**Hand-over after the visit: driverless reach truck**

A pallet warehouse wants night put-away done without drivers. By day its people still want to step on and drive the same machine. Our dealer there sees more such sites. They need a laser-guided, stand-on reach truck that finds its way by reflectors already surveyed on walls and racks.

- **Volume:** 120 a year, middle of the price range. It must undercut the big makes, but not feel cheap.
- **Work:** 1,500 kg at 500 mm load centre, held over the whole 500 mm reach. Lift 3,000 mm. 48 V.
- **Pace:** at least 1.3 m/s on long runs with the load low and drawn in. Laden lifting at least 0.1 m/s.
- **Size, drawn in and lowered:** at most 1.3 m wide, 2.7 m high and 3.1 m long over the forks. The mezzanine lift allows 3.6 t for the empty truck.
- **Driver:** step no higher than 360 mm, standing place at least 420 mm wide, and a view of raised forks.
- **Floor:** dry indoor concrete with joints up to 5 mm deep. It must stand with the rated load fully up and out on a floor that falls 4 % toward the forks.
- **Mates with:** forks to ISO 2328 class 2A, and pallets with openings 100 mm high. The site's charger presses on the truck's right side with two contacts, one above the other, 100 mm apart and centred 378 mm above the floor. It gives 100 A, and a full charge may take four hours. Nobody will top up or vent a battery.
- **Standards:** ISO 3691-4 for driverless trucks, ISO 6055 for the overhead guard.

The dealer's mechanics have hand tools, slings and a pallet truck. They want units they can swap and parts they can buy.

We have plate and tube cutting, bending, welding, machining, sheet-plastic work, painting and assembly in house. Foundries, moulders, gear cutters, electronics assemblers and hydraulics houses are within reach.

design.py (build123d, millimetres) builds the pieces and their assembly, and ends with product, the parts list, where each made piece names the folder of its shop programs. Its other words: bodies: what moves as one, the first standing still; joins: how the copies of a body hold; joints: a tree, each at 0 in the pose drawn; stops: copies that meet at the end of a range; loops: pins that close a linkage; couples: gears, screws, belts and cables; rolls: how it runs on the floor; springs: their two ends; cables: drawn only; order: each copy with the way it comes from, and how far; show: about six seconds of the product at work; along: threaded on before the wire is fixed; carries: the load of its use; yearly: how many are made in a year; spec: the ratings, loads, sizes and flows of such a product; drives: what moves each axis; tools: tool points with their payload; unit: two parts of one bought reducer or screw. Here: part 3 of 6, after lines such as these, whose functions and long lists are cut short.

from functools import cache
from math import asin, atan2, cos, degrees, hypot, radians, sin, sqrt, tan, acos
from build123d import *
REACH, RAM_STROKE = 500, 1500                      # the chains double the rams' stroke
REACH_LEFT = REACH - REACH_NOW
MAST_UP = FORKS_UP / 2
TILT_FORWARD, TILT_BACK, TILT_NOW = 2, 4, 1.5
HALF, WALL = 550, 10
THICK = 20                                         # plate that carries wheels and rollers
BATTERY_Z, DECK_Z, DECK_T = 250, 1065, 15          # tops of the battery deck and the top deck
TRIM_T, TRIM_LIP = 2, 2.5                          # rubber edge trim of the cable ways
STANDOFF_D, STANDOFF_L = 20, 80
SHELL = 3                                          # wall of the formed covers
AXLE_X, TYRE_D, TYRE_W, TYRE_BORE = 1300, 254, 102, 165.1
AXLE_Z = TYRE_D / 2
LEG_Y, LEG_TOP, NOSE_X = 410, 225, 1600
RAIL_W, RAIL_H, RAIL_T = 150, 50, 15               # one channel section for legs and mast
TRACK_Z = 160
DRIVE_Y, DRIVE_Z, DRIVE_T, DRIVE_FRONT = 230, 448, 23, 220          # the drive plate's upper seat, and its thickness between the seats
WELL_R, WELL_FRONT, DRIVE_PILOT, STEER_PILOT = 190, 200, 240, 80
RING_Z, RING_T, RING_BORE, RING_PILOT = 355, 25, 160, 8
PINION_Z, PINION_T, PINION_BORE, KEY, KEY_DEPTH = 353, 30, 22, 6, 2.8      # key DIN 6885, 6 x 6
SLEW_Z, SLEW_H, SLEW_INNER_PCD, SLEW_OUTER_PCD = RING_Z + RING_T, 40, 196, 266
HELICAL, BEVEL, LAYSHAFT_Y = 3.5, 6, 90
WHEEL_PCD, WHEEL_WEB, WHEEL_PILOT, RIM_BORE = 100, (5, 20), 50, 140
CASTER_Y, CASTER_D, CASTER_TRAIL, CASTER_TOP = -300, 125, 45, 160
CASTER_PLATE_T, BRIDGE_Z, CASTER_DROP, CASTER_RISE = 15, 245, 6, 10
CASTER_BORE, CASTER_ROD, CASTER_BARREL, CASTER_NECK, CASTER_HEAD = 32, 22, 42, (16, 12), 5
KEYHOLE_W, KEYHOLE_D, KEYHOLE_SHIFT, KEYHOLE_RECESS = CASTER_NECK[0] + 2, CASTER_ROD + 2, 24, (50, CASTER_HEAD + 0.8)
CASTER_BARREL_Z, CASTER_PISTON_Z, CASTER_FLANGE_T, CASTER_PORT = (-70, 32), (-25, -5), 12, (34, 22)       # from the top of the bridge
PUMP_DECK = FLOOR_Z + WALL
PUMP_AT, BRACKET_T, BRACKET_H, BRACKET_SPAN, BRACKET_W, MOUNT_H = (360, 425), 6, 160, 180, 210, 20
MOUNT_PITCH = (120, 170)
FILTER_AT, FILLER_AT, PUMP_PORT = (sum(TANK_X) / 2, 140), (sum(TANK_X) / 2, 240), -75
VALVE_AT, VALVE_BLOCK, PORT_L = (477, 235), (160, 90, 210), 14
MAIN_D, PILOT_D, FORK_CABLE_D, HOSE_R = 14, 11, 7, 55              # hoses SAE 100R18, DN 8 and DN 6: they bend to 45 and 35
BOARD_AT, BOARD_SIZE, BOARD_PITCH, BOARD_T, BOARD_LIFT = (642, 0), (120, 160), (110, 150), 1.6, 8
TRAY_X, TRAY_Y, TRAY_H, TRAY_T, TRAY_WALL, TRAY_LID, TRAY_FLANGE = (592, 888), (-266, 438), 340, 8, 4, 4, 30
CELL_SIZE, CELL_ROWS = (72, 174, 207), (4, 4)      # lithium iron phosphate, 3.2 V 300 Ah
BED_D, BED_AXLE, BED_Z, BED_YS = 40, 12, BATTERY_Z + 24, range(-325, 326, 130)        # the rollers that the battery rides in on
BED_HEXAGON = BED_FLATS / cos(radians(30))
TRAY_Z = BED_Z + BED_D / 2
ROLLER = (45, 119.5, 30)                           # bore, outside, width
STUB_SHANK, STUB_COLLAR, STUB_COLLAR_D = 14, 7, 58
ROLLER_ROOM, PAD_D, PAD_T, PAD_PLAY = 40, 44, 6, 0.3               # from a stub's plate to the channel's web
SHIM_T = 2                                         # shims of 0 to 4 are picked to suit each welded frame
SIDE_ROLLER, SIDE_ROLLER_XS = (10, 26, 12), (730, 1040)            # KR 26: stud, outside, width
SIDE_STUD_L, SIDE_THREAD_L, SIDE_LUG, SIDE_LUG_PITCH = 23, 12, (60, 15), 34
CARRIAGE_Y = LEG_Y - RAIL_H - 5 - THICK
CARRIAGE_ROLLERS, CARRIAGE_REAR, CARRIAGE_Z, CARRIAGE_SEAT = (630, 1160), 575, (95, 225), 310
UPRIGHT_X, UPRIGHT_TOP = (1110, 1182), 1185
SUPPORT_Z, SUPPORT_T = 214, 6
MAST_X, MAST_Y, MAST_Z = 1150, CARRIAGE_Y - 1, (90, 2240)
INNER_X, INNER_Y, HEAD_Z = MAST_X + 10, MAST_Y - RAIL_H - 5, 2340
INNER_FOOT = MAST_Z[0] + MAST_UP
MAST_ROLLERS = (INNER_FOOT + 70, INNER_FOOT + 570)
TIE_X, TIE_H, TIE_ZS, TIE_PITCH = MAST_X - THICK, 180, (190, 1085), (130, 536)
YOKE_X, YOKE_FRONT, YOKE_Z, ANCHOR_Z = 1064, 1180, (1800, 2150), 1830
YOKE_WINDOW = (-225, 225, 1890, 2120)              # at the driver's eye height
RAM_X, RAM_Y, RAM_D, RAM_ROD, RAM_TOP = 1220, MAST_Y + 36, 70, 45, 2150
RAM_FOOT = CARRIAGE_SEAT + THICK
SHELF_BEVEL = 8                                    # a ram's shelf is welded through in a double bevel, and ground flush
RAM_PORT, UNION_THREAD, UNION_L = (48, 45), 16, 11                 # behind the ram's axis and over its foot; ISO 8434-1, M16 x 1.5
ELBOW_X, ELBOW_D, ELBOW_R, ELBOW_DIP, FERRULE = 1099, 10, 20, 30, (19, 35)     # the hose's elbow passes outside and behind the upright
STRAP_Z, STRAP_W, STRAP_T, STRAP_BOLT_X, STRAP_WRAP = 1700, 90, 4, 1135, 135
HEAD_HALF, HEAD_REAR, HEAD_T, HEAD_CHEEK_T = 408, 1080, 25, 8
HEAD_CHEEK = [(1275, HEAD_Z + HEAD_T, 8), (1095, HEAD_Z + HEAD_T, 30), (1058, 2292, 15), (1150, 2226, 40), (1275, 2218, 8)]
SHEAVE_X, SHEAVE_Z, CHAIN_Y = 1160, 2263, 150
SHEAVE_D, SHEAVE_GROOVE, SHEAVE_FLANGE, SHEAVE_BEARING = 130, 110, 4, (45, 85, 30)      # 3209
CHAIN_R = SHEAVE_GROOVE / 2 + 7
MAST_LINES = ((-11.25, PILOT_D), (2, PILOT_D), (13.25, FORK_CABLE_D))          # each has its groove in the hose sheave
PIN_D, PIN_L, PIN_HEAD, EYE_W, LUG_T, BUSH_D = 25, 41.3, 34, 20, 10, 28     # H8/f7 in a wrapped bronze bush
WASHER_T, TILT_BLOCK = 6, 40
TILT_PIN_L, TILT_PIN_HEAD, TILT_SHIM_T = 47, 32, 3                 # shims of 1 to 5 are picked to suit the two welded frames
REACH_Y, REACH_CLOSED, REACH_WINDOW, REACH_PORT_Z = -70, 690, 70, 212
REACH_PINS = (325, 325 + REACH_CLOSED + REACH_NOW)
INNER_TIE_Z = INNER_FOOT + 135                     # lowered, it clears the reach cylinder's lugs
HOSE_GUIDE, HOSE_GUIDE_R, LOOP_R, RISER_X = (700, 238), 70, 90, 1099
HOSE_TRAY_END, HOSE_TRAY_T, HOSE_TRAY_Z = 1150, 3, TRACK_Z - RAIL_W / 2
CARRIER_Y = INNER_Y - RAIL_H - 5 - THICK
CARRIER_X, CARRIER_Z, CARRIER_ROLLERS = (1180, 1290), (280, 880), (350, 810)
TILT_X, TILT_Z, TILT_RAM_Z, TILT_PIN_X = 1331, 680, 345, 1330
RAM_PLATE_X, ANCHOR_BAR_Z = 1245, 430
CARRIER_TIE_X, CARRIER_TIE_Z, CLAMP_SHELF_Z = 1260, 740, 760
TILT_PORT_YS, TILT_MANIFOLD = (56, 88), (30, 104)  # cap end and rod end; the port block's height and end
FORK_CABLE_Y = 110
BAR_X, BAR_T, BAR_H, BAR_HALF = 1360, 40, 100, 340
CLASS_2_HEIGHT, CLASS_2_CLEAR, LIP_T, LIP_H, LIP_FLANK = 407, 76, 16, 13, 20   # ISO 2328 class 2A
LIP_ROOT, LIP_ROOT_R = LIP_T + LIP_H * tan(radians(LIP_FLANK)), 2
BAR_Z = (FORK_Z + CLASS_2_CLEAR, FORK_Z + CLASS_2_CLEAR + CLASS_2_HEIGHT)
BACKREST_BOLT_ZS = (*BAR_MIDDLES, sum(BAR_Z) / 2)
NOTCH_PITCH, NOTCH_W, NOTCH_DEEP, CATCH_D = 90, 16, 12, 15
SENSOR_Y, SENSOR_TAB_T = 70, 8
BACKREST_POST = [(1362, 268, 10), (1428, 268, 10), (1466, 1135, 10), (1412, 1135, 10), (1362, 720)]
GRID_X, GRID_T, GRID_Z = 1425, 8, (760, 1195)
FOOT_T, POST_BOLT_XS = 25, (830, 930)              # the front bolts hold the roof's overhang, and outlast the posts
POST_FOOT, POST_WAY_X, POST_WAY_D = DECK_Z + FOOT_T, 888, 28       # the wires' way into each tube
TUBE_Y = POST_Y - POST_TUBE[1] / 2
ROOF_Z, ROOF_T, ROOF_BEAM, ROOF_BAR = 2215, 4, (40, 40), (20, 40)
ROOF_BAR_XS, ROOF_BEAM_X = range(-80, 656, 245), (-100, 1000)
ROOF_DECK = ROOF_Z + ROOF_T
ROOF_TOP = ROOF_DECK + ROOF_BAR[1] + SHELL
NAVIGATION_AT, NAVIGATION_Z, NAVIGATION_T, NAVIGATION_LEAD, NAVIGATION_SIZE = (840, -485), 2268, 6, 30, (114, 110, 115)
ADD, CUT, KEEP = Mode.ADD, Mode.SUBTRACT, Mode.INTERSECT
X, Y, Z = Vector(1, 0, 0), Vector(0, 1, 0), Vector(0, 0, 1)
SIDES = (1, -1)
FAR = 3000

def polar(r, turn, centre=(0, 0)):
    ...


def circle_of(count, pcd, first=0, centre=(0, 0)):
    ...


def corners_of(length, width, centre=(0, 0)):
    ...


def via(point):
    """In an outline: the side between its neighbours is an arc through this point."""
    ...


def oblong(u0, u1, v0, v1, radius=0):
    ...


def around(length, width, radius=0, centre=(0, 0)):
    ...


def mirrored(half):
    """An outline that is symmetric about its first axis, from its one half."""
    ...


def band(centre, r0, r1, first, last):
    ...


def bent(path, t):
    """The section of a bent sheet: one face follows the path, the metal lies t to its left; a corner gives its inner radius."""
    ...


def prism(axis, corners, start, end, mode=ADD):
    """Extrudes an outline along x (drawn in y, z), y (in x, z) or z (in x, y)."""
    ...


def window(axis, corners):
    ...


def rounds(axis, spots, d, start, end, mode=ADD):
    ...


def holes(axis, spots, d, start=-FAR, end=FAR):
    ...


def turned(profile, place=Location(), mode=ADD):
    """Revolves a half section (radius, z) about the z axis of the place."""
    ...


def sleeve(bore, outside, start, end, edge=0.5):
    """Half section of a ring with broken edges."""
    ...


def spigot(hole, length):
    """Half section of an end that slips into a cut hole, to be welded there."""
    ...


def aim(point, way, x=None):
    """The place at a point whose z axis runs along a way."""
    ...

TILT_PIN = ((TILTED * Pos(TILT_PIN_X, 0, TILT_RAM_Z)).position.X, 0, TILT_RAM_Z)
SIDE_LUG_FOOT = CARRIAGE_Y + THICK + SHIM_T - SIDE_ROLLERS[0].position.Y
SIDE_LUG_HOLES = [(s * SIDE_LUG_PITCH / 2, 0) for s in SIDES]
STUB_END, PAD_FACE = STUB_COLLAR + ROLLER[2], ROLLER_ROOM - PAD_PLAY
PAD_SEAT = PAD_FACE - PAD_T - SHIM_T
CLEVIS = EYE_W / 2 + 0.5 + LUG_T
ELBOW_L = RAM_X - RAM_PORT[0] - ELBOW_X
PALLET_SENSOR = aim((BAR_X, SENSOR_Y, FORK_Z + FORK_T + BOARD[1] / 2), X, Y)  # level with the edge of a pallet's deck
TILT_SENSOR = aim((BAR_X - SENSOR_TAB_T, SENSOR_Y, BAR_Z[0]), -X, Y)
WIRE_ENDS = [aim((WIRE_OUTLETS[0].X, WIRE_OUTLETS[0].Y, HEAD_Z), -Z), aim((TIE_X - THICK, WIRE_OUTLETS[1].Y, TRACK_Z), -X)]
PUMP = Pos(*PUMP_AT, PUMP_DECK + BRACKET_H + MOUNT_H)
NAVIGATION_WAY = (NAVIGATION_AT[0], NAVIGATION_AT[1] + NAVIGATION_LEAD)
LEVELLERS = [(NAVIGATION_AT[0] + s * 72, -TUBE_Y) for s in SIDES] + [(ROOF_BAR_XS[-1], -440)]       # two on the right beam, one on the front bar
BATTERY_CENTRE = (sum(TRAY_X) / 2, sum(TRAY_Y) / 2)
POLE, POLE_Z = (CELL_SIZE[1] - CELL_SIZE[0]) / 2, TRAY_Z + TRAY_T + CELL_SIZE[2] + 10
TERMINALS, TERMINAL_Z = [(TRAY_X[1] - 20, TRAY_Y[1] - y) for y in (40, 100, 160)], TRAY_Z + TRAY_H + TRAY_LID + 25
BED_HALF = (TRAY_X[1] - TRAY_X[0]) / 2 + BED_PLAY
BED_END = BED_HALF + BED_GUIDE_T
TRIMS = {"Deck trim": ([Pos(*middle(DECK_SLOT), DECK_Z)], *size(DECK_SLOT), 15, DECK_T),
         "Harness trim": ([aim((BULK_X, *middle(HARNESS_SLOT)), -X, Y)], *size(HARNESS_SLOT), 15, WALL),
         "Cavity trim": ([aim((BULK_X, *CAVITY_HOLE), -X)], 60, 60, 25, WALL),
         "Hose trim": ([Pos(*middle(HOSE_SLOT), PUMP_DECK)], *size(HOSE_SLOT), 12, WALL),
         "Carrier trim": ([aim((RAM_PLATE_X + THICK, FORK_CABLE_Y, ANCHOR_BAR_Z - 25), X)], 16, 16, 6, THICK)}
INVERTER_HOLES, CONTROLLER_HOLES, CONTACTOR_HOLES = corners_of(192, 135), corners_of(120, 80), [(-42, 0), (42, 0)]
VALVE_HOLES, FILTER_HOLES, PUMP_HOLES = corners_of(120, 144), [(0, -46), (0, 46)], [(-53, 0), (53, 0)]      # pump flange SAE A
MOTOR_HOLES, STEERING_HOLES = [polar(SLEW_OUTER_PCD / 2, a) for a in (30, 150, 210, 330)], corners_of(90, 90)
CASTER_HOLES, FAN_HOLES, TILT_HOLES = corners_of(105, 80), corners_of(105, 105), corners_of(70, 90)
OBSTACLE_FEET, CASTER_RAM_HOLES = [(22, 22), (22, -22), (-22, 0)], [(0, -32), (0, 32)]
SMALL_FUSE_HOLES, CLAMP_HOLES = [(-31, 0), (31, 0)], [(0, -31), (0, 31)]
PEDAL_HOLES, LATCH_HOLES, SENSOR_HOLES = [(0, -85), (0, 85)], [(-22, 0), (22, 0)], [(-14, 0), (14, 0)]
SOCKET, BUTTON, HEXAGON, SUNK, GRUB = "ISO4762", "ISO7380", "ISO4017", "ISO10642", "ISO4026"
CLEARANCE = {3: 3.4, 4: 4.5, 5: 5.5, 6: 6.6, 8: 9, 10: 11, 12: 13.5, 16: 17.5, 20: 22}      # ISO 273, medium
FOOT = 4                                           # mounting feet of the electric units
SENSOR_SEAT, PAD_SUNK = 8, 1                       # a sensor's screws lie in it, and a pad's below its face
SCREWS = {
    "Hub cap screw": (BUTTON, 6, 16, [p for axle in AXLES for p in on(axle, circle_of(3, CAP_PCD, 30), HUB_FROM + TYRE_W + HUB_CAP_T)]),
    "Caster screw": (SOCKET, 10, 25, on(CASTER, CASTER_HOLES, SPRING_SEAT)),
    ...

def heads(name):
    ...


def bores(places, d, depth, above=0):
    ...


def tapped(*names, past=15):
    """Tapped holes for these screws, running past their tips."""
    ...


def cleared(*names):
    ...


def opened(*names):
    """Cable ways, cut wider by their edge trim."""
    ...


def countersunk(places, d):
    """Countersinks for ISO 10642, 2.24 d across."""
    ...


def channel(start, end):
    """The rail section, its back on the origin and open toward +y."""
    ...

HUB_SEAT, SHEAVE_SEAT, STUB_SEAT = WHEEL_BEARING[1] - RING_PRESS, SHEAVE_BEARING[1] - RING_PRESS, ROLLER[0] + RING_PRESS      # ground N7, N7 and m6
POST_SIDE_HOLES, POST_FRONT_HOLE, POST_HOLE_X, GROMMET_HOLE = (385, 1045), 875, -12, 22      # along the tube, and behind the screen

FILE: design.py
def make_roof_beam():                                              # over a post's tube
    with BuildPart() as part:
        prism("x", around(*ROOF_BEAM, 0, (TUBE_Y, ROOF_DECK + ROOF_BEAM[1] / 2)), *ROOF_BEAM_X)
        holes("z", [(x, TUBE_Y) for x, _ in LEVELLERS[:2]], 8)
    return part.part


def make_roof_bar():
    half = TUBE_Y - ROOF_BEAM[0] / 2
    with BuildPart() as part:
        prism("y", around(*ROOF_BAR, 0, (0, ROOF_DECK + ROOF_BAR[1] / 2)), -half, half)
        holes("z", [(0, p.position.Y) for p in heads("Roof screw")[:2]], 6)
        holes("z", [(0, LEVELLERS[2][1])], 8)
    return part.part


def make_scanner_spacer():
    with BuildPart() as part:
        rounds("z", [(0, 0)], STANDOFF_D, 0, NAVIGATION_Z - ROOF_TOP + SHELL)
        holes("z", [(0, 0)], CLEARANCE[8])
    return part.part


def make_scanner_plate():                                          # on three feet, where it is shimmed level
    (front, _), _, (rear, y) = LEVELLERS
    outer, inner = (NAVIGATION_AT[1] - s * (NAVIGATION_SIZE[1] / 2 + 3) for s in SIDES)
    with BuildPart() as part:
        prism("z", [(front + 15, outer, 12), (front + 15, inner, 12), (rear - 15, inner, 10), (rear - 15, y - 15, 10), (rear + 100, outer, 12)],
              NAVIGATION_Z, NAVIGATION_Z + NAVIGATION_T)
        holes("z", LEVELLERS, CLEARANCE[8])
        holes("z", [NAVIGATION_WAY], 24)
        cleared("Navigation screw")
    return part.part


# ================================================================ reach carriage
STUB_HOLE = ROLLER[0]


def make_carriage_side():
    (low, high), (rear, front), nose = CARRIAGE_Z, UPRIGHT_X, MAST_X + RAIL_W - 10
    with BuildPart() as part:
        prism("y", [(CARRIAGE_REAR, low, 20), (nose, low, 20), (nose, CARRIAGE_SEAT, 10), (front, CARRIAGE_SEAT, 2), (front, UPRIGHT_TOP, 10),
                    (rear, UPRIGHT_TOP, 8), (rear, high, 15), (CARRIAGE_REAR, high, 20)],
              CARRIAGE_Y, CARRIAGE_Y + THICK)
        holes("y", [(x, TRACK_Z) for x in CARRIAGE_ROLLERS], STUB_HOLE)
        cleared("Lug screw")
    return part.part


def tie(x0, x1, half, corner):
    """Carriage and mast are bolted together by two pairs of ties; the reach cylinder passes through the lower pair."""
    prism("x", around(2 * half, TIE_H, corner, (0, TIE_ZS[1])), x0, x1)
    window("x", around(REACH_WINDOW, REACH_WINDOW, 10, (REACH_Y, TRACK_Z + TIE_ZS[1] - TIE_ZS[0])))


def make_carriage_tie():
    with BuildPart() as part:
        tie(TIE_X - THICK, TIE_X, CARRIAGE_Y, 0)
        cleared("Mast bolt")
        bores([Pos(0, 0, TIE_ZS[1] - TIE_ZS[0]) * WIRE_ENDS[1]], 5, THICK)
    return part.part


def make_support_plate():                                          # open at its front left corner, where the hoses rise
    front, (x, y) = TIE_X - THICK, HOSE_GUIDE
    with BuildPart() as part:
        prism("z", [(front, -CARRIAGE_Y), (front, 150), (front - 90, 150, 20), (front - 90, CARRIAGE_Y), (x - 80, CARRIAGE_Y), (x - 80, y - 80, 20),
                    (x + 60, y - 110, 20), (x + 60, -CARRIAGE_Y)], SUPPORT_Z, SUPPORT_Z + SUPPORT_T)
    return part.part


def make_hose_guide():
    with BuildPart() as part:
        prism("z", band(HOSE_GUIDE, HOSE_GUIDE_R - 4, HOSE_GUIDE_R, 90, 270), HOSE_TRAY_Z + 4, SUPPORT_Z)
    return part.part


def stub_to(end):
    r = STUB_SEAT / 2
    turned([*spigot(STUB_HOLE, STUB_SHANK), (STUB_COLLAR_D / 2, 0), (STUB_COLLAR_D / 2, STUB_COLLAR), (r, STUB_COLLAR), (r, end - 1), (r - 1, end),
            (0, end)])


def make_roller_stub():                                            # its roller is pressed on; tapped M6 for a thrust pad
    with BuildPart() as part:
        stub_to(PAD_SEAT)
        holes("z", [(0, 0)], 6, PAD_SEAT - 18, PAD_SEAT)
    return part.part


def make_thrust_pad():                                             # lies in its roller's bore, and takes the side load on the greased web
    with BuildPart() as part:
        rounds("z", [(0, 0)], PAD_D, 0, PAD_T)
        holes("z", [(0, 0)], CLEARANCE[6])
        countersunk([Pos(0, 0, PAD_T)], 6 + PAD_SUNK / 1.12)
    return part.part


def make_pad_shim():
    with BuildPart() as part:
        rounds("z", [(0, 0)], PAD_D, 0, SHIM_T)
        holes("z", [(0, 0)], CLEARANCE[6])
    return part.part


def make_sheave_stub():                                            # flush with its bearing, tapped M8
    with BuildPart() as part:
        stub_to(STUB_END)
        holes("z", [(0, 0)], 8, STUB_END - 22, STUB_END)
    return part.part


def make_roller_lug():                                             # reamed H7 for a side roller's shank
    (width, t), foot = SIDE_LUG, SIDE_LUG_FOOT
    with BuildPart() as part:
        prism("z", [(-width / 2, foot), (width / 2, foot), (width / 2, 11, 8), (-width / 2, 11, 8)], -t, 0)
        holes("z", [(0, 0)], SIDE_ROLLER[0])
        holes("y", [(u, -t / 2) for u, _ in SIDE_LUG_HOLES], 8, foot, foot + 20)
    return part.part


def make_lug_shim():
    with BuildPart() as part:
        prism("z", around(*SIDE_LUG), 0, SHIM_T)
        holes("z", SIDE_LUG_HOLES, CLEARANCE[8])
    return part.part


def make_reach_stop():
    with BuildPart() as part:
        prism("y", oblong(CARRIAGE_ROLLERS[1] + REACH_LEFT + ROLLER[1] / 2 + 2, NOSE_X, TRACK_Z - 45, TRACK_Z + 45, 4), LEG_Y - RAIL_T - THICK,
              LEG_Y - RAIL_T)
        cleared("Stop screw")
    return part.part


def headed_pin(length, head):                                      # tapped M8
    r = PIN_D / 2 - 0.025
    with BuildPart() as part:
        turned([(0, -4), (head / 2 - 0.5, -4), (head / 2, -3.5), (head / 2, 0), (r, 0), (r, length - 1), (r - 1, length), (4, length),
                (4, length - 22), (0, length - 22)])
    return part.part


def make_pivot_pin():
    return headed_pin(PIN_L, PIN_HEAD)


def make_tilt_pin():                                               # its head passes 5 before the rail, and its washer stays 3.7 off the rib
    return headed_pin(TILT_PIN_L, TILT_PIN_HEAD)


def make_tilt_shim():                                              # takes the fork frame's side thrust
    return make_plain_washer(PIN_D + 0.5, PAD_D, TILT_SHIM_T)


def washer(d):
    with BuildPart() as part:
        rounds("z", [(0, 0)], d, 0, WASHER_T)
        holes("z", [(0, 0)], CLEARANCE[8])
    return part.part


def make_end_washer():
    return washer(PIN_HEAD)


def make_sheave_washer():
    return washer(55)


# ================================================================ mast
def make_outer_rail():
    with BuildPart() as part:
        channel(*MAST_Z)
    return part.part


def inner_rail(side):
    with BuildPart() as part:
        channel(INNER_FOOT, HEAD_Z)
        holes("y", [(side * (INNER_X - MAST_X), z) for z in MAST_ROLLERS], STUB_HOLE)
    return part.part


def make_left_inner_rail():
    return inner_rail(1)


def make_right_inner_rail():
    return inner_rail(-1)


def make_mast_tie():
    with BuildPart() as part:
        tie(TIE_X, MAST_X, MAST_Y - 10, 8)
        tapped("Mast bolt")
    return part.part


def make_rod_lug():                                                # bridges the window of the lower mast tie
    reach = REACH_PINS[1] - MAST_X
    with BuildPart() as part:
        prism("y", [(0, -60), (reach + 26, -24, 20), (reach + 26, 24, 20), (0, 60)], 0, LUG_T)
        holes("y", [(reach, 0)], PIN_D)
    return part.part


def make_mast_yoke():
    with BuildPart() as part:
        y = MAST_Y + WALL
        prism("z", bent([(YOKE_FRONT, y), (YOKE_X, y, 16), (YOKE_X, -y, 16), (YOKE_FRONT, -y)], WALL), *YOKE_Z)
        window("x", oblong(*YOKE_WINDOW, 30))
        tapped("Encoder screw")
    return part.part


def make_anchor_shelf():
    x = SHEAVE_X - CHAIN_R
    with BuildPart() as part:
        prism("z", mirrored([(YOKE_X + WALL, YOKE_WINDOW[1] + 30), (x + 32, YOKE_WINDOW[1], 15)]), ANCHOR_Z - THICK, ANCHOR_Z)
        holes("z", [(x, s * CHAIN_Y) for s in SIDES], CLEARANCE[16])
        window("z", around(22, 44, 10, (x, 0)))
        tapped("Clamp screw")
    return part.part


def ram_shelf_blank():
    with BuildPart() as part:
        prism("z", [(RAM_X - 36, MAST_Y), (RAM_X + 36, MAST_Y), (RAM_X + 36, RAM_Y + 35, 20), (RAM_X - 36, RAM_Y + 35, 20)], CARRIAGE_SEAT, RAM_FOOT)
        cleared("Ram foot screw")
    return part.part


def make_ram_shelf():                                              # it also hangs the mast on the carriage
    with BuildPart() as part:
        add(ram_shelf_blank())
        chamfer(part.faces().sort_by(Axis.Y)[0].edges().filter_by(Axis.X), SHELF_BEVEL)
    return part.part


def make_strap_pad():
    with BuildPart() as part:
        prism("y", oblong(STRAP_BOLT_X - 18, MAST_X, STRAP_Z - STRAP_W / 2, STRAP_Z + STRAP_W / 2), MAST_Y - THICK, MAST_Y)
        tapped("Strap bolt")
    return part.part


def make_ram_strap():                                              # it only steadies the barrel, whose foot takes the load
    rear, lead = RAM_X - RAM_D / 2, RAM_D / 2 * tan(radians(STRAP_WRAP / 2))
    corner = (rear, RAM_Y + lead)
    with BuildPart() as part:
        prism("z", bent([(STRAP_BOLT_X - 16, MAST_Y), (rear, MAST_Y, 2 * STRAP_T), (*corner, RAM_D / 2), polar(lead + 12, 90 - STRAP_WRAP, corner)],
                        STRAP_T), STRAP_Z - STRAP_W / 2, STRAP_Z + STRAP_W / 2)
        cleared("Strap bolt")
    return part.part


def make_inner_tie():
    with BuildPart() as part:
        prism("x", oblong(RAIL_H - INNER_Y, INNER_Y - RAIL_H, INNER_TIE_Z, INNER_TIE_Z + 100), INNER_X, INNER_X + RAIL_T)
    return part.part


def make_head_plate():
    with BuildPart() as part:
        prism("z", mirrored([(INNER_X + RAIL_W + 8, INNER_Y + 15, 10), (1272, RAM_Y - 40, 10), (1272, HEAD_HALF), (1105, HEAD_HALF),
                             (HEAD_REAR, INNER_Y + 15, 20)]), HEAD_Z, HEAD_Z + HEAD_T)
        cleared("Ram head bolt")
        bores(WIRE_ENDS[:1], 5, 14)
    return part.part


def make_head_cheek():
    with BuildPart() as part:
        prism("y", HEAD_CHEEK, HEAD_HALF, HEAD_HALF + HEAD_CHEEK_T)
    return part.part


def make_sheave_lug():
    top = HEAD_Z - SHEAVE_Z
    with BuildPart() as part:
        prism("z", [(-50, -top), (50, -top), (45, 45, 40), (-45, 45, 40)], -THICK, 0)
        holes("z", [(0, 0)], STUB_HOLE)
    return part.part


def make_sheave():                                                 # its shoulder faces the lug, so it is captive
    seat, groove, rim = SHEAVE_SEAT / 2, SHEAVE_GROOVE / 2, SHEAVE_D / 2
    back, front = STUB_COLLAR - SHEAVE_FLANGE, STUB_END + SHEAVE_FLANGE
    with BuildPart() as part:
        turned([(seat - 4, back), (rim, back), (rim, STUB_COLLAR), (groove, STUB_COLLAR), (groove, STUB_END), (rim, STUB_END), (rim, front),
                (seat + 1, front), (seat, front - 1), (seat, STUB_COLLAR), (seat - 4, STUB_COLLAR)])
    return part.part


def make_hose_sheave():                                            # a groove for each line
    seat, rim = SHEAVE_SEAT / 2, SHEAVE_D / 2
    back, front, mid = STUB_COLLAR - SHEAVE_FLANGE, STUB_END + SHEAVE_FLANGE, STUB_COLLAR + ROLLER[2] / 2
    with BuildPart() as part:
        turned([(seat - 4, back), (rim, back), (rim, front), (seat + 1, front), (seat, front - 1), (seat, STUB_COLLAR), (seat - 4, STUB_COLLAR)])
        for y, d in MAST_LINES:
            turned(around(2 * d, d + 0.5, 0, (CHAIN_R + d / 2, mid + y)), mode=CUT)
    return part.part


# ================================================================ fork carrier, fork frame and backrest
def make_carrier_plate():
    (rear, front), (low, high) = CARRIER_X, CARRIER_Z
    with BuildPart() as part:
        prism("y", [(rear, low, 20), (front, low, 20), (front, TILT_Z - 110, 30), (BAR_X - 4, TILT_Z - 40, 30), (BAR_X - 4, TILT_Z + 32, 20),
                    (front, TILT_Z + 32, 20), (front, high, 20), (rear, high, 20)], CARRIER_Y, CARRIER_Y + THICK)
        holes("y", [(INNER_X + RAIL_W / 2, z) for z in CARRIER_ROLLERS], STUB_HOLE)
        holes("y", [(TILT_X, TILT_Z)], PIN_D)
        holes("z", [(TILT_X, CARRIER_Y + THICK / 2)], 8, TILT_Z, high)         # a set screw keeps the pin from turning here
    return part.part


def make_ram_plate():
    with BuildPart() as part:
        prism("x", oblong(-CARRIER_Y, CARRIER_Y, CARRIER_Z[0], ANCHOR_BAR_Z), RAM_PLATE_X, RAM_PLATE_X + THICK)
        holes("x", [(0, TILT_RAM_Z)], 81)
        window("x", around(TILT_MANIFOLD[1], TILT_MANIFOLD[0] + 4, 3, (TILT_MANIFOLD[1] / 2 + 2, TILT_RAM_Z)))      # the port block passes through
        opened("Carrier trim")
        tapped("Tilt screw")
    return part.part


def make_anchor_bar():
    x = SHEAVE_X + CHAIN_R
    with BuildPart() as part:
        prism("z", oblong(CARRIER_X[0] + 8, RAM_PLATE_X + THICK + 10, -CARRIER_Y, CARRIER_Y), ANCHOR_BAR_Z, ANCHOR_BAR_Z + THICK)
        holes("z", [(x, s * CHAIN_Y) for s in SIDES], CLEARANCE[16])
        window("z", oblong(x - 13, x + 13, TILT_PORT_YS[0] - 13, FORK_CABLE_Y + 10, 10))       # the hoses pass with their nuts
    return part.part


def make_clamp_shelf():                                            # behind the carrier's tie
    x = SHEAVE_X + CHAIN_R
    with BuildPart() as part:
        prism("z", mirrored([(CARRIER_TIE_X, 45), (x - 22, 45, 8)]), CLAMP_SHELF_Z - WALL, CLAMP_SHELF_Z)
        window("z", around(22, 44, 10, (x, 0)))
        tapped("Clamp screw")
    return part.part


def make_carrier_tie():
    with BuildPart() as part:
        prism("x", oblong(-CARRIER_Y, CARRIER_Y, CARRIER_TIE_Z, CARRIER_Z[1] - 20), CARRIER_TIE_X, CARRIER_TIE_X + THICK)
    return part.part


NOTCH_YS = [k * NOTCH_PITCH for k in range(-3, 4)]


def make_fork_bar():                                               # ISO 2328 class 2; its back is at x = 0, its lip on top
    top = BAR_H / 2
    with BuildPart() as part:
        prism("y", [(0, -top), (BAR_T, -top), (BAR_T, top), (BAR_T - LIP_T, top), (BAR_T - LIP_ROOT, top - LIP_H, LIP_ROOT_R), (0, top - LIP_H)],
              -BAR_HALF, BAR_HALF)
        for y in NOTCH_YS:
            window("x", around(NOTCH_W, 2 * NOTCH_DEEP, 0, (y, top)))
        for s in SIDES:
            holes("y", [(BAR_T / 2, 0)], 12, s * (BAR_HALF - 28), s * BAR_HALF)
    return part.part


def make_bar_tie():                                                # joins the two bars at either end
    with BuildPart() as part:
        prism("y", oblong(BAR_X, BAR_X + BAR_T, BAR_Z[0] + BAR_H, BAR_Z[1] - BAR_H), BAR_HALF - THICK, BAR_HALF)
        holes("y", [(BAR_X + BAR_T / 2, BACKREST_BOLT_ZS[2])], 12)
    return part.part


def make_sensor_tab():                                             # hangs behind the lower bar
    eye = PALLET_SENSOR.position.Z
    with BuildPart() as part:
        prism("x", oblong(SENSOR_Y - 25, SENSOR_Y + 25, eye - 14, BAR_Z[0] + 45, 5), BAR_X - SENSOR_TAB_T, BAR_X)
        holes("x", [(SENSOR_Y + u, z) for u, _ in SENSOR_HOLES for z in (eye, TILT_SENSOR.position.Z)], 4)
        holes("x", [(SENSOR_Y, eye)], FORK_CABLE_D + 2)
    return part.part


RIB_Y = CARRIER_Y - TILT_SHIM_T - PAD_PLAY - THICK


def make_fork_rib():
    with BuildPart() as part:
        prism("y", [(BAR_X, BAR_Z[0] + 20), (BAR_X, BAR_Z[1] - LIP_H), (BAR_X - 10, TILT_Z + 32, 8), (TILT_X - 32, TILT_Z + 32, 28),
                    (TILT_X - 32, TILT_Z - 60, 40),
                    (BAR_X - 40, BAR_Z[0] + 20, 10)], RIB_Y, RIB_Y + THICK)
        holes("y", [(TILT_X, TILT_Z)], BUSH_D)                     # H7
    return part.part


def make_tilt_lug():                                               # the block's window takes up the arc of the swing
    rear = TILT_PIN_X - TILT_BLOCK / 2 - 10
    with BuildPart() as part:
        prism("y", [(BAR_X, TILT_RAM_Z - 34), (BAR_X, TILT_RAM_Z + 42), (rear, TILT_RAM_Z + 34, 10), (rear, TILT_RAM_Z - 34, 10)], CLEVIS - LUG_T,
              CLEVIS)
        window("y", around(TILT_BLOCK + 0.4, TILT_BLOCK + 8, 2, (TILT_PIN_X, TILT_RAM_Z)))
    return part.part


def make_tilt_block():                                             # spreads the pin's 15 kN over a flat
    with BuildPart() as part:
        prism("z", around(TILT_BLOCK, TILT_BLOCK), 0, LUG_T)
        holes("z", [(0, 0)], PIN_D)
    return part.part


def make_backrest_post():
    with BuildPart() as part:
        prism("y", BACKREST_POST, BAR_HALF, BAR_HALF + WALL)
        holes("y", [(BAR_X + BAR_T / 2, z) for z in BACKREST_BOLT_ZS], CLEARANCE[12])
    return part.part


def make_backrest_grid():
    low, high = GRID_Z
    with BuildPart() as part:
        prism("x", [(-BAR_HALF, low), (BAR_HALF, low), (BAR_HALF, high - 60), (BAR_HALF - 50, high, 20), (50 - BAR_HALF, high, 20),
                    (-BAR_HALF, high - 60)], GRID_X, GRID_X + GRID_T)
        for k in range(-2, 3):
            window("x", around(104, 200, 10, (k * 128, low + 135)))
    return part.part


# ================================================================ standard parts
@cache
def make_screw(standard, d, length):
    head, high, key = {SOCKET: ({3: 5.5, 4: 7, 5: 8.5, 6: 10, 8: 13, 10: 16, 12: 18}, dict.fromkeys([d], d),
                                {3: 2.5, 4: 3, 5: 4, 6: 5, 8: 6, 10: 8, 12: 10}),
                       BUTTON: ({5: 9.5, 6: 10.5, 8: 14}, {d: 0.55 * d}, {5: 3, 6: 4, 8: 5}),
                       SUNK: ({d: 2.24 * d}, {d: 0}, {6: 4, 8: 5}),
                       GRUB: ({d: d}, {d: 0}, {6: 3, 8: 4}),
                       HEXAGON: ({8: 13, 10: 16, 12: 18, 16: 24, 20: 30}, {8: 5.3, 10: 6.4, 12: 7.5, 16: 10, 20: 12.5}, None)}[standard]
    r, rim, top = d / 2, head[d] / 2, high[d]
    crown = {SOCKET: [(r, 0), (rim, 0), (rim, 0.9 * top), (0.9 * rim, top), (0, top)],
             BUTTON: [(r, 0), (rim, 0), (rim, 0.15 * top), via((0.75 * rim, 0.68 * top)), (0.42 * rim, top), (0, top)],
             SUNK: [(r, r - rim), (rim, 0), (0, 0)], HEXAGON: [(r, 0), (0, 0)], GRUB: [(r, 0), (0, 0)]}[standard]
    with BuildPart() as part:
        turned([(0, -length), (r - 0.4, -length), (r, 0.4 - length), *crown])
        if key:
            prism("z", circle_of(6, key[d] / cos(radians(30))), top - 0.4 * d, top, CUT)
        else:
            prism("z", circle_of(6, head[d] / cos(radians(30))), 0, top)
    return part.part


def screws(name):
    standard, d, length, places = SCREWS[name]
    return [place * make_screw(standard, d, length) for place in places]


@cache
def make_nut(d, flats, high, collar=0):
    with BuildPart() as part:
        prism("z", circle_of(6, flats / cos(radians(30))), 0, high)
        if collar:
            turned([(0, high), (0.47 * flats, high), (0.4 * flats, high + collar), (0, high + collar)])
        holes("z", [(0, 0)], d)
    return part.part


def make_plain_washer(bore, outside, thickness):
    with BuildPart() as part:
        rounds("z", [(0, 0)], outside, 0, thickness)
        holes("z", [(0, 0)], bore)
    return part.part


@cache
def make_ring(sizes, outer):
    """One ring of a sealed bearing (bore, outside, width)."""
    bore, outside, width = sizes
    race = bore + 0.36 * (outside - bore)
    with BuildPart() as part:
        turned(sleeve(race + 0.1, outside, 0, width, 1) if outer else sleeve(bore, race, 0, width, 1))
    return part.part

def make_follower_stud():
    stud, _, width = SIDE_ROLLER
    with BuildPart() as part:
        turned([(0, -SIDE_STUD_L), (stud / 2, -SIDE_STUD_L), (stud / 2, 0), (9.5, 0), (9.5, 1.5), (7, 1.5), (7, width - 1), (9.5, width - 1), (9.5, width + 1),
                (0, width + 1)])
        prism("z", circle_of(6, 5.8), width - 4, width + 1, CUT)
    return part.part


def make_follower_ring():
    _, outside, width = SIDE_ROLLER
    with BuildPart() as part:
        turned(sleeve(14.06, outside, 1.55, width - 1.05))
    return part.part


def make_bush():
    with BuildPart() as part:
        turned(sleeve(PIN_D, BUSH_D, 0, THICK, 0.3))
    return part.part


def make_axle_nut():                                               # GUK 10, with a nylon insert
    with BuildPart() as part:
        turned([(25, 0), (30.5, 0), (35, 3), (35, 11), (31, 11), (31, 14), (25, 14)])
        with PolarLocations(35, 4):
            Box(5, 6, 30, mode=CUT)
    return part.part


def make_grommet(wall):
    r = GROMMET_HOLE / 2
    with BuildPart() as part:
        turned([(r - 1.5, 1.5), (r + 1, 1.5), (r + 1, 0), (r, 0), (r, -wall), (r + 0.8, -wall), (r - 0.5, -wall - 1.5), (r - 1.5, -wall - 1.5)])
    return part.part


def make_trim(name):
    _, length, width, radius, wall = TRIMS[name]
    wider = lambda by: around(length + 2 * by, width + 2 * by, radius + by)
    with BuildPart() as part:
        prism("z", wider(TRIM_T), -wall, 0)
        for z in (0, -wall - TRIM_T):
            prism("z", wider(TRIM_T + TRIM_LIP), z, z + TRIM_T)
        window("z", wider(0))
    return part.part


def make_post_bush():                                              # lines the way through deck and foot
    r = POST_WAY_D / 2
    with BuildPart() as part:
        turned([(r - 2, -2), (r + 2, -2), (r + 2, 0), (r, 0), (r, DECK_T + FOOT_T - 1), (r - 2, DECK_T + FOOT_T - 1)])
    return part.part


def make_hose_clamp():                                             # grips the tilt hoses and the fork cable each side of their sheave
    with BuildPart() as part:
        prism("z", around(30, 80, 5), 0, 17)
        for y, d in MAST_LINES:
            holes("z", [(0, y)], d + 0.2)
        holes("z", CLAMP_HOLES, CLEARANCE[5])
    return part.part


def make_wire_end():
    with BuildPart() as part:
        prism("z", circle_of(6, 9.2), 0, 10)
        rounds("z", [(0, 0)], 5, -8, 0)
    return part.part


def make_board_spacer():
    with BuildPart() as part:
        prism("z", circle_of(6, 6.35), 0, BOARD_LIFT)
        rounds("z", [(0, 0)], 3, -6, 0)
        holes("z", [(0, 0)], 3, BOARD_LIFT - 6, BOARD_LIFT)
    return part.part


def make_tyre():
    bore, r, w = TYRE_BORE / 2, TYRE_D / 2, TYRE_W / 2
    with BuildPart() as part:
        turned([(bore, -w), (bore + 8, -w), (r, 4 - w, 10), (r, w - 4, 10), (bore + 8, w), (bore, w)])
    return part.part


def make_caster_top():
    with BuildPart() as part:
        prism("z", around(135, 110, 12), CASTER_TOP - 10, CASTER_TOP)
        turned([(0, CASTER_TOP - 20), (45, CASTER_TOP - 20), (45, CASTER_TOP - 10), (0, CASTER_TOP - 10)])
        holes("z", CASTER_HOLES, 10)
    return part.part


def make_caster_fork():
    top, axle = CASTER_TOP - 20.1, (-CASTER_TRAIL, CASTER_D / 2)
    with BuildPart() as part:
        prism("y", [(45, top), (-55, top), (axle[0] - 22, axle[1] - 20, 18), (axle[0] + 14, axle[1] - 20, 14), (45, top - 20)], -42, 42)
        prism("y", oblong(-FAR, FAR, 0, top - 8), -34, 34, CUT)
        rounds("y", [axle], 20, -46, 46)
    return part.part


def make_caster_wheel():
    r = CASTER_D / 2
    with BuildPart() as part:
        turned([(10.05, -33.5), (22, -33.5), (22, -30), (r, -30, 8), (r, 30, 8), (22, 30), (22, 33.5), (10.05, 33.5)])
    return part.part


LAYSHAFT_SEATS, OUTPUT_SEATS = (214, 260), (42, 126)
LAYSHAFT_BEARING, OUTPUT_BEARING = (25.06, 52, 16), (45.06, 75, 20)        # taper rollers 30205 and 32009
INPUT_BEARING, INPUT_SEAT = (35.06, 62, 14), 332                           # 6007
HELICAL_Z, CROWN_R = (292, 318), (55, 80)
HELICAL_R = LAYSHAFT_Y / (1 + HELICAL)


def make_gearbox_housing():
    wheel, pilot, top = aim((0, 0, AXLE_Z), Y), RING_BORE / 2 - 0.03, SLEW_Z + RING_PILOT      # one spigot centres ring gear and slewing bearing
    with BuildPart() as part:
        turned([(0, 275), (100, 275), (115, 300), (115, RING_Z), (pilot, RING_Z), (pilot, top - 1), (pilot - 1, top), (0, top)])
        turned([(0, 275), (72, 275), (78, 283), (78, 335), (0, 335)], Pos(0, LAYSHAFT_Y, 0))
        prism("y", [(-70, AXLE_Z), (70, AXLE_Z), (50, 280), (-50, 280)], 58, 140)
        turned([(0, 37), (55, 37), (55, 58), (95, 58), (95, 135, 8), (55, 152), (0, 152)], wheel)
        prism("z", oblong(-14, 14, -178, -100, 5), 337, RING_Z - 1)            # meets the steering stops
        turned([(0, 30), (31, 30), (31, 42), (37.5, 42), (37.5, 62), (30, 62), (30, 68), (85, 68), (85, 124), (37.5, 124), (37.5, 146), (23, 146),
                (23, 147), (0, 147)], wheel, CUT)
        turned([(0, 200), (20, 200), (20, 214), (26, 214), (26, 276), (20, 276), (20, 286), (72, 286), (72, 324), (0, 324)], Pos(0, LAYSHAFT_Y, 0),
               CUT)
        turned([(0, 286), (24, 286), (24, INPUT_SEAT), (31, INPUT_SEAT), (31, INPUT_SEAT + 14), (24, INPUT_SEAT + 14), (24, top), (0, top)], mode=CUT)
        holes("z", circle_of(8, SLEW_INNER_PCD, 22.5), 10, RING_Z - 20, RING_Z)
    return part.part


def make_gearbox_input():
    r = HELICAL_R - 0.2
    with BuildPart() as part:
        turned([(0, HELICAL_Z[0] - 2), (r, HELICAL_Z[0] - 2), (r, INPUT_SEAT - 0.1), (17.5, INPUT_SEAT - 0.1), (17.5, INPUT_SEAT + 14.1),
                (21, INPUT_SEAT + 14.1), (21, INPUT_SEAT + 16), (17.5, INPUT_SEAT + 16), (17.5, 358), (0, 358)])
        prism("z", circle_of(6, 24), 328, 358, CUT)                # splined socket
    return part.part


def make_gearbox_layshaft():
    r, (small, large) = LAYSHAFT_Y - HELICAL_R - 0.2, CROWN_R
    with BuildPart() as part:
        turned([(0, AXLE_Z + small), (small / BEVEL, AXLE_Z + small), (large / BEVEL, AXLE_Z + large), (12.5, AXLE_Z + large), (12.5, HELICAL_Z[0]),
                (r, HELICAL_Z[0]), (r, HELICAL_Z[1]), (0, HELICAL_Z[1])])
    return part.part


def make_gearbox_output():                                         # flanged wheel shaft with the crown wheel
    pilot, (small, large) = WHEEL_PILOT / 2 - 0.02, CROWN_R
    with BuildPart() as part:
        turned([(0, WHEEL_WEB[0]), (pilot, WHEEL_WEB[0]), (pilot, WHEEL_WEB[1]), (63, WHEEL_WEB[1]), (63, 35.5), (22.5, 35.5), (22.5, 108),
                (small, 108),
                (small, LAYSHAFT_Y + small / BEVEL + 0.4), (large, LAYSHAFT_Y + large / BEVEL + 0.4), (large, 120), (28, 120), (28, 125.9),
                (22.5, 125.9), (22.5, 146), (0, 146)])
        holes("z", circle_of(5, WHEEL_PCD), 12, 0, 36)
    return part.part


def make_seated_bearing(sizes):
    with BuildPart() as part:
        turned(sleeve(*sizes[:2], 0, sizes[2]))
    return part.part


def make_shaft_seal():
    with BuildPart() as part:
        turned([(22.5, 37), (31, 37), (31, 42), (29, 42), (29, 38.5), (24.5, 38.5), (24.5, 41.5), (22.5, 40.5)])
    return part.part


def make_slewing_inner():
    with BuildPart() as part:
        turned([(RING_BORE / 2, 0), (115, 0), (115, 16), (119, 22), (115, 28), (115, SLEW_H), (RING_BORE / 2, SLEW_H)])
        holes("z", circle_of(8, SLEW_INNER_PCD, 22.5), CLEARANCE[10])
    return part.part


def make_slewing_outer():
    top, pilot = DRIVE_Z - DRIVE_T - SLEW_Z, DRIVE_PILOT / 2 - 0.03
    with BuildPart() as part:
        turned([(115.08, 5), (145, 5), (145, top), (pilot, top), (pilot, top + 4), (pilot - 1, top + 5), (115.08, top + 5), (115.08, 28),
                (119.08, 22), (115.08, 16)])
        holes("z", circle_of(6, SLEW_OUTER_PCD), 10, top - 26, top)
    return part.part


def cooling_slots(r, z, high, count):
    with Locations((0, 0, z)):
        with PolarLocations(r, count):
            Box(14, 9, high, mode=CUT)


MOTOR_BEARING, MOTOR_CAP = (30.06, 62, 16), (270, 340)


def make_traction_frame():
    pilot = DRIVE_PILOT / 2 - 0.03
    with BuildPart() as part:
        turned([(17, -5), (pilot - 1, -5), (pilot, -4), (pilot, 0), (123, 0), (123, 15), (100, 15), (100, MOTOR_CAP[0]), (94, MOTOR_CAP[0]), (94, 20),
                (31, 20), (31, 2), (17, 2)])
        rounds("z", MOTOR_HOLES, 30, 0, 15)
        holes("z", MOTOR_HOLES, CLEARANCE[10])
    return part.part


def make_traction_stator():
    with BuildPart() as part:
        turned([(66, 28, 6), (88, 28, 6), (88, 55), (94, 55), (94, 235), (88, 235), (88, 262, 6), (66, 262, 6), (66, 235), (61.5, 235), (61.5, 55),
                (66, 55)])
    return part.part


def make_traction_rotor():
    foot = 330 - DRIVE_Z
    with BuildPart() as part:
        turned([(0, foot + 30), (15, foot + 30), (15, 18.1), (19, 18.1), (19, 55), (61, 55), (61, 235), (19, 235), (19, 315.9), (15, 315.9),
                (15, 390), (5, 390), (5, 412), (0, 412)])
        prism("z", circle_of(6, 24), foot, foot + 30)
    return part.part


def make_traction_cap():
    low, high = MOTOR_CAP
    with BuildPart() as part:
        turned([(94, low), (105, low), (105, high, 8), (17, high), (17, 332), (31, 332), (31, 314), (94, 314)])
        cooling_slots(105, low + 32, 40, 24)
        prism("x", around(96, 34, 4, (0, low + 30)), 94, 112)
        rounds("x", [(y, low + 30) for y in (-30, 0, 30)], 14, 112, 124)
    return part.part


def make_traction_brake():
    with BuildPart() as part:
        turned([(16, 0), (85, 0), (85, 8), (74, 8), (74, 16), (85, 16), (85, 52, 3), (16, 52)])
    return part.part


def make_traction_encoder():
    with BuildPart() as part:
        turned([(5.05, 0), (30, 0), (30, 30, 4), (0, 30), (0, 22), (5.05, 22)])
    return part.part


def make_steering_motor():
    pilot = STEER_PILOT / 2 - 0.02
    with BuildPart() as part:
        prism("z", around(110, 110, 10), 0, 12)
        turned([(0, -12), (pilot - 1, -12), (pilot, -11), (pilot, 0), (46, 0), (46, 110), (52, 110), (52, 140), (49, 140), (49, 250), (52, 250),
                (52, 285, 5), (32, 285), (32, 315, 5), (0, 315)])
        cooling_slots(54, 266, 16, 12)
        holes("z", [(0, 0)], 30.1, -12, 60)
        holes("z", STEERING_HOLES, CLEARANCE[8])
    return part.part


def make_steering_shaft():
    r, key, top = PINION_BORE / 2 - 0.02, KEY - 0.04, DRIVE_Z + 59.9 - PINION_Z
    with BuildPart() as part:
        turned([(4, 0.5), (r - 0.5, 0.5), (r, 1), (r, PINION_T), (15, PINION_T), (15, top), (0, top), (0, 22), (4, 22)])
        prism("z", oblong(6, r + 2.5, -key / 2, key / 2), 3, PINION_T - 2)
    return part.part


# ================================================================ bought hydraulics
def make_lift_barrel():
    r, length = RAM_D / 2, RAM_TOP - RAM_FOOT
    with BuildPart() as part:
        turned([(6, 0), (r - 4, 0), (r, 4), (r, length - 3), (r - 3, length), (RAM_ROD / 2 + 0.05, length), (RAM_ROD / 2 + 0.05, length - 80),
                (27.5, length - 80),
                (27.5, length - 140 - RAM_STROKE), (20, length - 140 - RAM_STROKE), (20, 32), (0, 32), (0, 26), (6, 26)])
        rounds("x", [(0, RAM_PORT[1])], 24, 1 - RAM_PORT[0], 8 - r)            # the hose-burst valve
        rounds("x", [(0, RAM_PORT[1])], UNION_THREAD, -RAM_PORT[0] - UNION_L, -r)
    return part.part


def make_lift_elbow():                                             # its swivel nut lies in the open, beside the carriage's upright
    with BuildPart() as part:
        with BuildLine(Plane.XZ):
            Line((0, UNION_L), (0, ELBOW_L - ELBOW_R))
            CenterArc((ELBOW_R, ELBOW_L - ELBOW_R), ELBOW_R, 180, -90)
        with BuildSketch(Plane.XY.offset(UNION_L)):
            Circle(ELBOW_D / 2)
        sweep()
        rounds("z", [(0, 0)], UNION_THREAD - 2, UNION_L, UNION_L + 3)
        rounds("x", [(0, ELBOW_L)], FERRULE[0], ELBOW_R, ELBOW_R + FERRULE[1])
    return part.part


def make_elbow_nut():
    with BuildPart() as part:
        prism("z", circle_of(6, 19 / cos(radians(30))), 0, UNION_L + 6)
        holes("z", [(0, 0)], UNION_THREAD, 0, UNION_L + 3)
        holes("z", [(0, 0)], ELBOW_D)
    return part.part


def make_lift_rod():
    r, foot = RAM_ROD / 2, RAM_TOP - 140 - RAM_STROKE + MAST_UP - HEAD_Z
    with BuildPart() as part:
        turned([(0, foot), (27.45, foot), (27.45, foot + 60), (r, foot + 60), (r, -1), (r - 1, 0), (8, 0), (8, -32), (0, -32)])
    return part.part


def eye(z):
    rounds("y", [(0, z)], 44, -EYE_W / 2, EYE_W / 2)
    holes("y", [(0, z)], PIN_D)


REACH_PISTON = REACH_CLOSED - REACH - 120, REACH_CLOSED - REACH - 80


def make_reach_barrel():                                           # from its rear pin; bores in its wall lead from the ports to both ends
    (cap, face), end = REACH_PISTON, REACH_CLOSED - 48
    first, last = (VALVE_AT[0] + x - REACH_PINS[0] for x, _ in VALVE_PORTS[4:6])
    with BuildPart() as part:
        turned([(0, 14), (10, 14), (10, 28), (31, 28), (31, end - 4), (28, end), (15.05, end), (15.05, face + REACH), (25, face + REACH), (25, cap),
                (0, cap)])
        prism("x", oblong(-16, 16, first - 15, last + 15), TRACK_Z - REACH_PORT_Z - 13, -26)
        eye(0)
    return part.part


def make_reach_rod():
    (cap, face), neck = REACH_PISTON, REACH_CLOSED - 46
    with BuildPart() as part:
        turned([(0, cap), (24.95, cap), (24.95, face), (15, face), (15, neck), (10, neck), (10, REACH_CLOSED - 14), (0, REACH_CLOSED - 14)])
        eye(REACH_CLOSED)
    return part.part


def make_caster_barrel():                                          # a bore in its wall leads under the piston, through a 1 mm jet that damps it
    (foot, top), (low, high), (out, level) = CASTER_BARREL_Z, CASTER_PISTON_Z, CASTER_PORT
    with BuildPart() as part:
        rounds("z", [(0, 0)], CASTER_BARREL, foot, top)
        prism("z", around(52, 84, 12), 0, CASTER_FLANGE_T)
        rounds("x", [(0, level)], 16, 0, out)
        holes("z", [(0, 0)], CASTER_BORE, low - CASTER_DROP - 2, high + CASTER_RISE + 2)
        holes("z", [(0, 0)], CASTER_ROD + 0.1, foot, low)
        holes("z", CASTER_RAM_HOLES, CLEARANCE[8])
    return part.part


def make_caster_rod():                                             # its head hooks under the caster plate's keyhole
    (low, high), (neck, length), seat = CASTER_PISTON_Z, CASTER_NECK, CASTER_TOP + KEYHOLE_RECESS[1] - BRIDGE_Z - THICK
    r, piston = CASTER_ROD / 2, CASTER_BORE / 2 - 0.05
    with BuildPart() as part:
        turned([(0, seat - CASTER_HEAD), (r, seat - CASTER_HEAD), (r, seat - 0.5), (r - 0.5, seat), (neck / 2, seat, 0.8),
                (neck / 2, seat + length, 0.8), (r, seat + length), (r, low), (piston, low), (piston, high), (0, high)])
    return part.part


TILT_ENDS = [TILT_X + (TILT_PIN_X - TILT_X) / cos(radians(a)) - (TILT_Z - TILT_RAM_Z) * tan(radians(a)) - TILT_PIN[0]
             for a in (TILT_FORWARD, -TILT_BACK)]


def make_tilt_barrel():                                            # galleries in its port block lead to the cap end and the rod end
    (high, end), station = TILT_MANIFOLD, SHEAVE_X + CHAIN_R - RAM_PLATE_X - THICK
    cap, gland = -70 + TILT_ENDS[0] - 0.2, -45 + TILT_ENDS[1] + 0.2
    with BuildPart() as part:
        prism("z", around(94, 114, 12), 0, 15)
        turned([(0, -84), (38, -84), (40, -82), (40, 0), (0, 0)])
        prism("z", oblong(-high / 2, high / 2, -end, 0), -80, -6)
        holes("z", [(0, 0)], 63, cap, gland)
        holes("z", [(0, 0)], 30.1, -40, 15)
        for y, mouth in zip(TILT_PORT_YS, (cap, gland)):
            holes("x", [(-y, station)], 4, 0, high / 2)
            holes("z", [(0, -y)], 6, min(station, mouth) - 3, max(station, mouth) + 3)
            holes("y", [(0, mouth)], 4, -y, -25)
        holes("z", TILT_HOLES, CLEARANCE[10])
    return part.part


def make_tilt_rod():
    pin = TILT_PIN[0] - RAM_PLATE_X - THICK
    with BuildPart() as part:
        turned([(0, -70), (31.45, -70), (31.45, -45), (15, -45), (15, pin - 36), (10, pin - 36), (10, pin - 14), (0, pin - 14)])
        eye(pin)
    return part.part


def make_chain_anchor():
    with BuildPart() as part:
        rounds("z", [(0, 0)], 16, -45, 40)
        prism("y", [(-12, 40), (12, 40), (12, 80, 11), (-12, 80, 11)], -14, 14)
        rounds("y", [(0, 68)], 7, -17, 17)
    return part.part


def make_pump_motor():
    with BuildPart() as part:
        prism("z", around(MOUNT_PITCH[0] + 30, MOUNT_PITCH[1] + 30, 15), 0, 12)
        turned([(0, 0), (74, 0), (74, 14), (88, 24), (88, 240), (94, 240), (94, 305, 8), (0, 305)])
        cooling_slots(96, 272, 40, 22)
        rounds("y", [(x, 270) for x in (-30, 0, 30)], 14, -108, -80)
        holes("z", [(0, 0)], 82.6, 0, 7)
        holes("z", PUMP_HOLES, 10, 0, 22)
        holes("z", corners_of(*MOUNT_PITCH), CLEARANCE[8])
    return part.part


def make_gear_pump():
    with BuildPart() as part:
        prism("z", [(-76, 0, 12), (0, -52, 40), (76, 0, 12), (0, 52, 40)], -14, 0)
        rounds("z", [(0, 0)], 82.55, 0, 6)
        prism("z", around(76, 88, 14), -110, -14)
        rounds("y", [(0, PUMP_PORT)], 26, -60, 0)
        rounds("x", [(0, PUMP_PORT)], 22, 0, 50)
        holes("z", PUMP_HOLES, CLEARANCE[10], -14, 0)
    return part.part


def make_rubber_mount():
    with BuildPart() as part:
        turned([(0, -20), (4, -20), (4, 0), (15, 0), via((13.5, MOUNT_H / 2)), (15, MOUNT_H), (4, MOUNT_H), (4, MOUNT_H - 10), (0, MOUNT_H - 10)])
    return part.part


# on its face: both rams, both sides of the tilt and both of the reach cylinder, and the rams' pressure for the caster's cylinder;
# the pump's port is behind, the tank's on top
VALVE_PORTS = [(26 * k - 65, 70 + 50 * (k % 2)) for k in range(6)] + [(-52, 170)]
VALVE_FEED, VALVE_RETURN = (43, PUMP.position.Z + PUMP_PORT - PUMP_DECK), (-19, 18)
VALVE_COILS, COIL_TOP = [(x, s * 22) for x in (-58, 20, 60) for s in SIDES], VALVE_BLOCK[2] + 68


def make_valve_bank():                                             # lift, lower, reach and tilt
    length, width, high = VALVE_BLOCK
    with BuildPart() as part:
        prism("z", around(length, 166, 6), 0, 10)
        prism("z", around(length, width, 3), 10, high)
        rounds("z", VALVE_COILS, 38, high, COIL_TOP - 13)
        rounds("z", VALVE_COILS, 16, COIL_TOP - 13, COIL_TOP)
        rounds("y", VALVE_PORTS, 20, -width / 2 - PORT_L, 0)
        rounds("y", [VALVE_FEED], 20, 0, width / 2 + PORT_L)
        rounds("z", [VALVE_RETURN], 20, high, high + PORT_L)
        rounds("y", [(0, high - 25)], 30, -width / 2 - 24, 0)      # hand lowering
        holes("z", VALVE_HOLES, CLEARANCE[8])
    return part.part


def make_return_filter():
    with BuildPart() as part:
        prism("z", around(76, 116, 30), 0, 10)
        turned([(0, -290), (11, -290), (11, -150), (30, -150), (31.5, 0), (35, 0), (35, 40), (38, 40), (38, 50, 5), (0, 50)])
        rounds("x", [(0, 26)], 24, 30, 52)
        holes("z", FILTER_HOLES, CLEARANCE[8])
    return part.part


def make_filler_cap():
    with BuildPart() as part:
        turned([(0, -110), (2, -110), (2, -12), (12, -12), (12, 0), (17, 0), (17, 12), (26, 12), (26, 36, 6), (0, 36)])
    return part.part


# ================================================================ bought electrics
def make_battery_tray():
    with BuildPart() as part:
        prism("z", oblong(*TRAY_X, *TRAY_Y, 4), TRAY_Z, TRAY_Z + TRAY_H)
        prism("x", [(TRAY_Y[0] - TRAY_FLANGE, TRAY_Z), (TRAY_Y[1] + TRAY_FLANGE, TRAY_Z), (TRAY_Y[1] + TRAY_FLANGE, TRAY_Z + TRAY_T, 5),
                    (TRAY_Y[0], TRAY_Z + TRAY_T), (TRAY_Y[0] - TRAY_FLANGE, TRAY_Z + TRAY_T - 3, 2)], TRAY_X[0] + 20, TRAY_X[1] - 20)
        tapped("Lock screw")
        prism("z", oblong(TRAY_X[0] + TRAY_WALL, TRAY_X[1] - TRAY_WALL, TRAY_Y[0] + TRAY_WALL, TRAY_Y[1] - TRAY_WALL), TRAY_Z + TRAY_T, FAR, CUT)
        prism("z", around(150, 48, 12, (BATTERY_CENTRE[0], TRAY_Y[1] + 20)), 560, 574)
        prism("z", around(126, 34, 5, (BATTERY_CENTRE[0], TRAY_Y[1] + 17)), 560, 574, CUT)
    return part.part


def make_battery_lid():                                            # the cells' management, fuse and relay hang under it
    top = TRAY_Z + TRAY_H
    with BuildPart() as part:
        prism("z", oblong(*TRAY_X, *TRAY_Y, 4), top, top + TRAY_LID)
        prism("z", around(200, 300, 8, BATTERY_CENTRE), top - 70, top)
        rounds("z", TERMINALS, 30, top, TERMINAL_Z)
    return part.part


def make_bed_axle():                                               # its hexagon ends drop into the guides' slots
    collar = BED_HALF - 2.9
    with BuildPart() as part:
        rounds("z", [(0, 0)], BED_AXLE, -collar, collar)
        for s in SIDES:
            rounds("z", [(0, 0)], 20, s * collar, s * BED_HALF)
            prism("z", circle_of(6, BED_HEXAGON, 30), s * BED_HALF, s * BED_END)
    return part.part


def make_bed_roller():
    half = BED_HALF - 3
    with BuildPart() as part:
        turned(sleeve(BED_AXLE + 0.1, BED_D, -half, half))
        turned(oblong(0, BED_D / 2 - 2, 12 - half, half - 12), mode=CUT)
    return part.part


def make_battery_cell():
    length, width, high = CELL_SIZE
    with BuildPart() as part:
        prism("z", around(length - 0.4, width - 0.4, 3), 0, high)
        rounds("z", [(0, -POLE), (0, POLE)], 20, high, high + 10)
    return part.part


def make_battery_link():
    with BuildPart() as part:
        prism("z", around(CELL_SIZE[0] + 24, 24, 4), 0, 3)
    return part.part


def footed(length, width, pattern, screw=5, foot=FOOT):
    prism("z", around(length, width, 4), 0, foot)
    holes("z", pattern, CLEARANCE[screw])


def cased(length, width, high, fins=0):
    prism("z", around(length, width, 5), 1, high)
    for k in range(fins):
        prism("y", around(4, 10, 0, ((k - (fins - 1) / 2) * 10, high)), -width, width, CUT)


def make_inverter():
    with BuildPart() as part:
        footed(212, 155, INVERTER_HOLES, 6, 11)
        cased(176, 150, 60)
        rounds("z", [(70, -45), (70, 45), (-70, -45), (-70, 0), (-70, 45)], 18, 60, 79)
        prism("z", around(26, 60, 3, (15, 0)), 60, 76)
    return part.part


def make_steering_controller():
    with BuildPart() as part:
        footed(136, 96, CONTROLLER_HOLES)
        cased(104, 92, 48)
        prism("z", around(70, 24, 3), 48, 60)
    return part.part


def make_contactor():
    with BuildPart() as part:
        footed(98, 42, CONTACTOR_HOLES)
        cased(66, 42, 62)
        rounds("z", [(-18, 0), (18, 0)], 14, 62, 78)
    return part.part
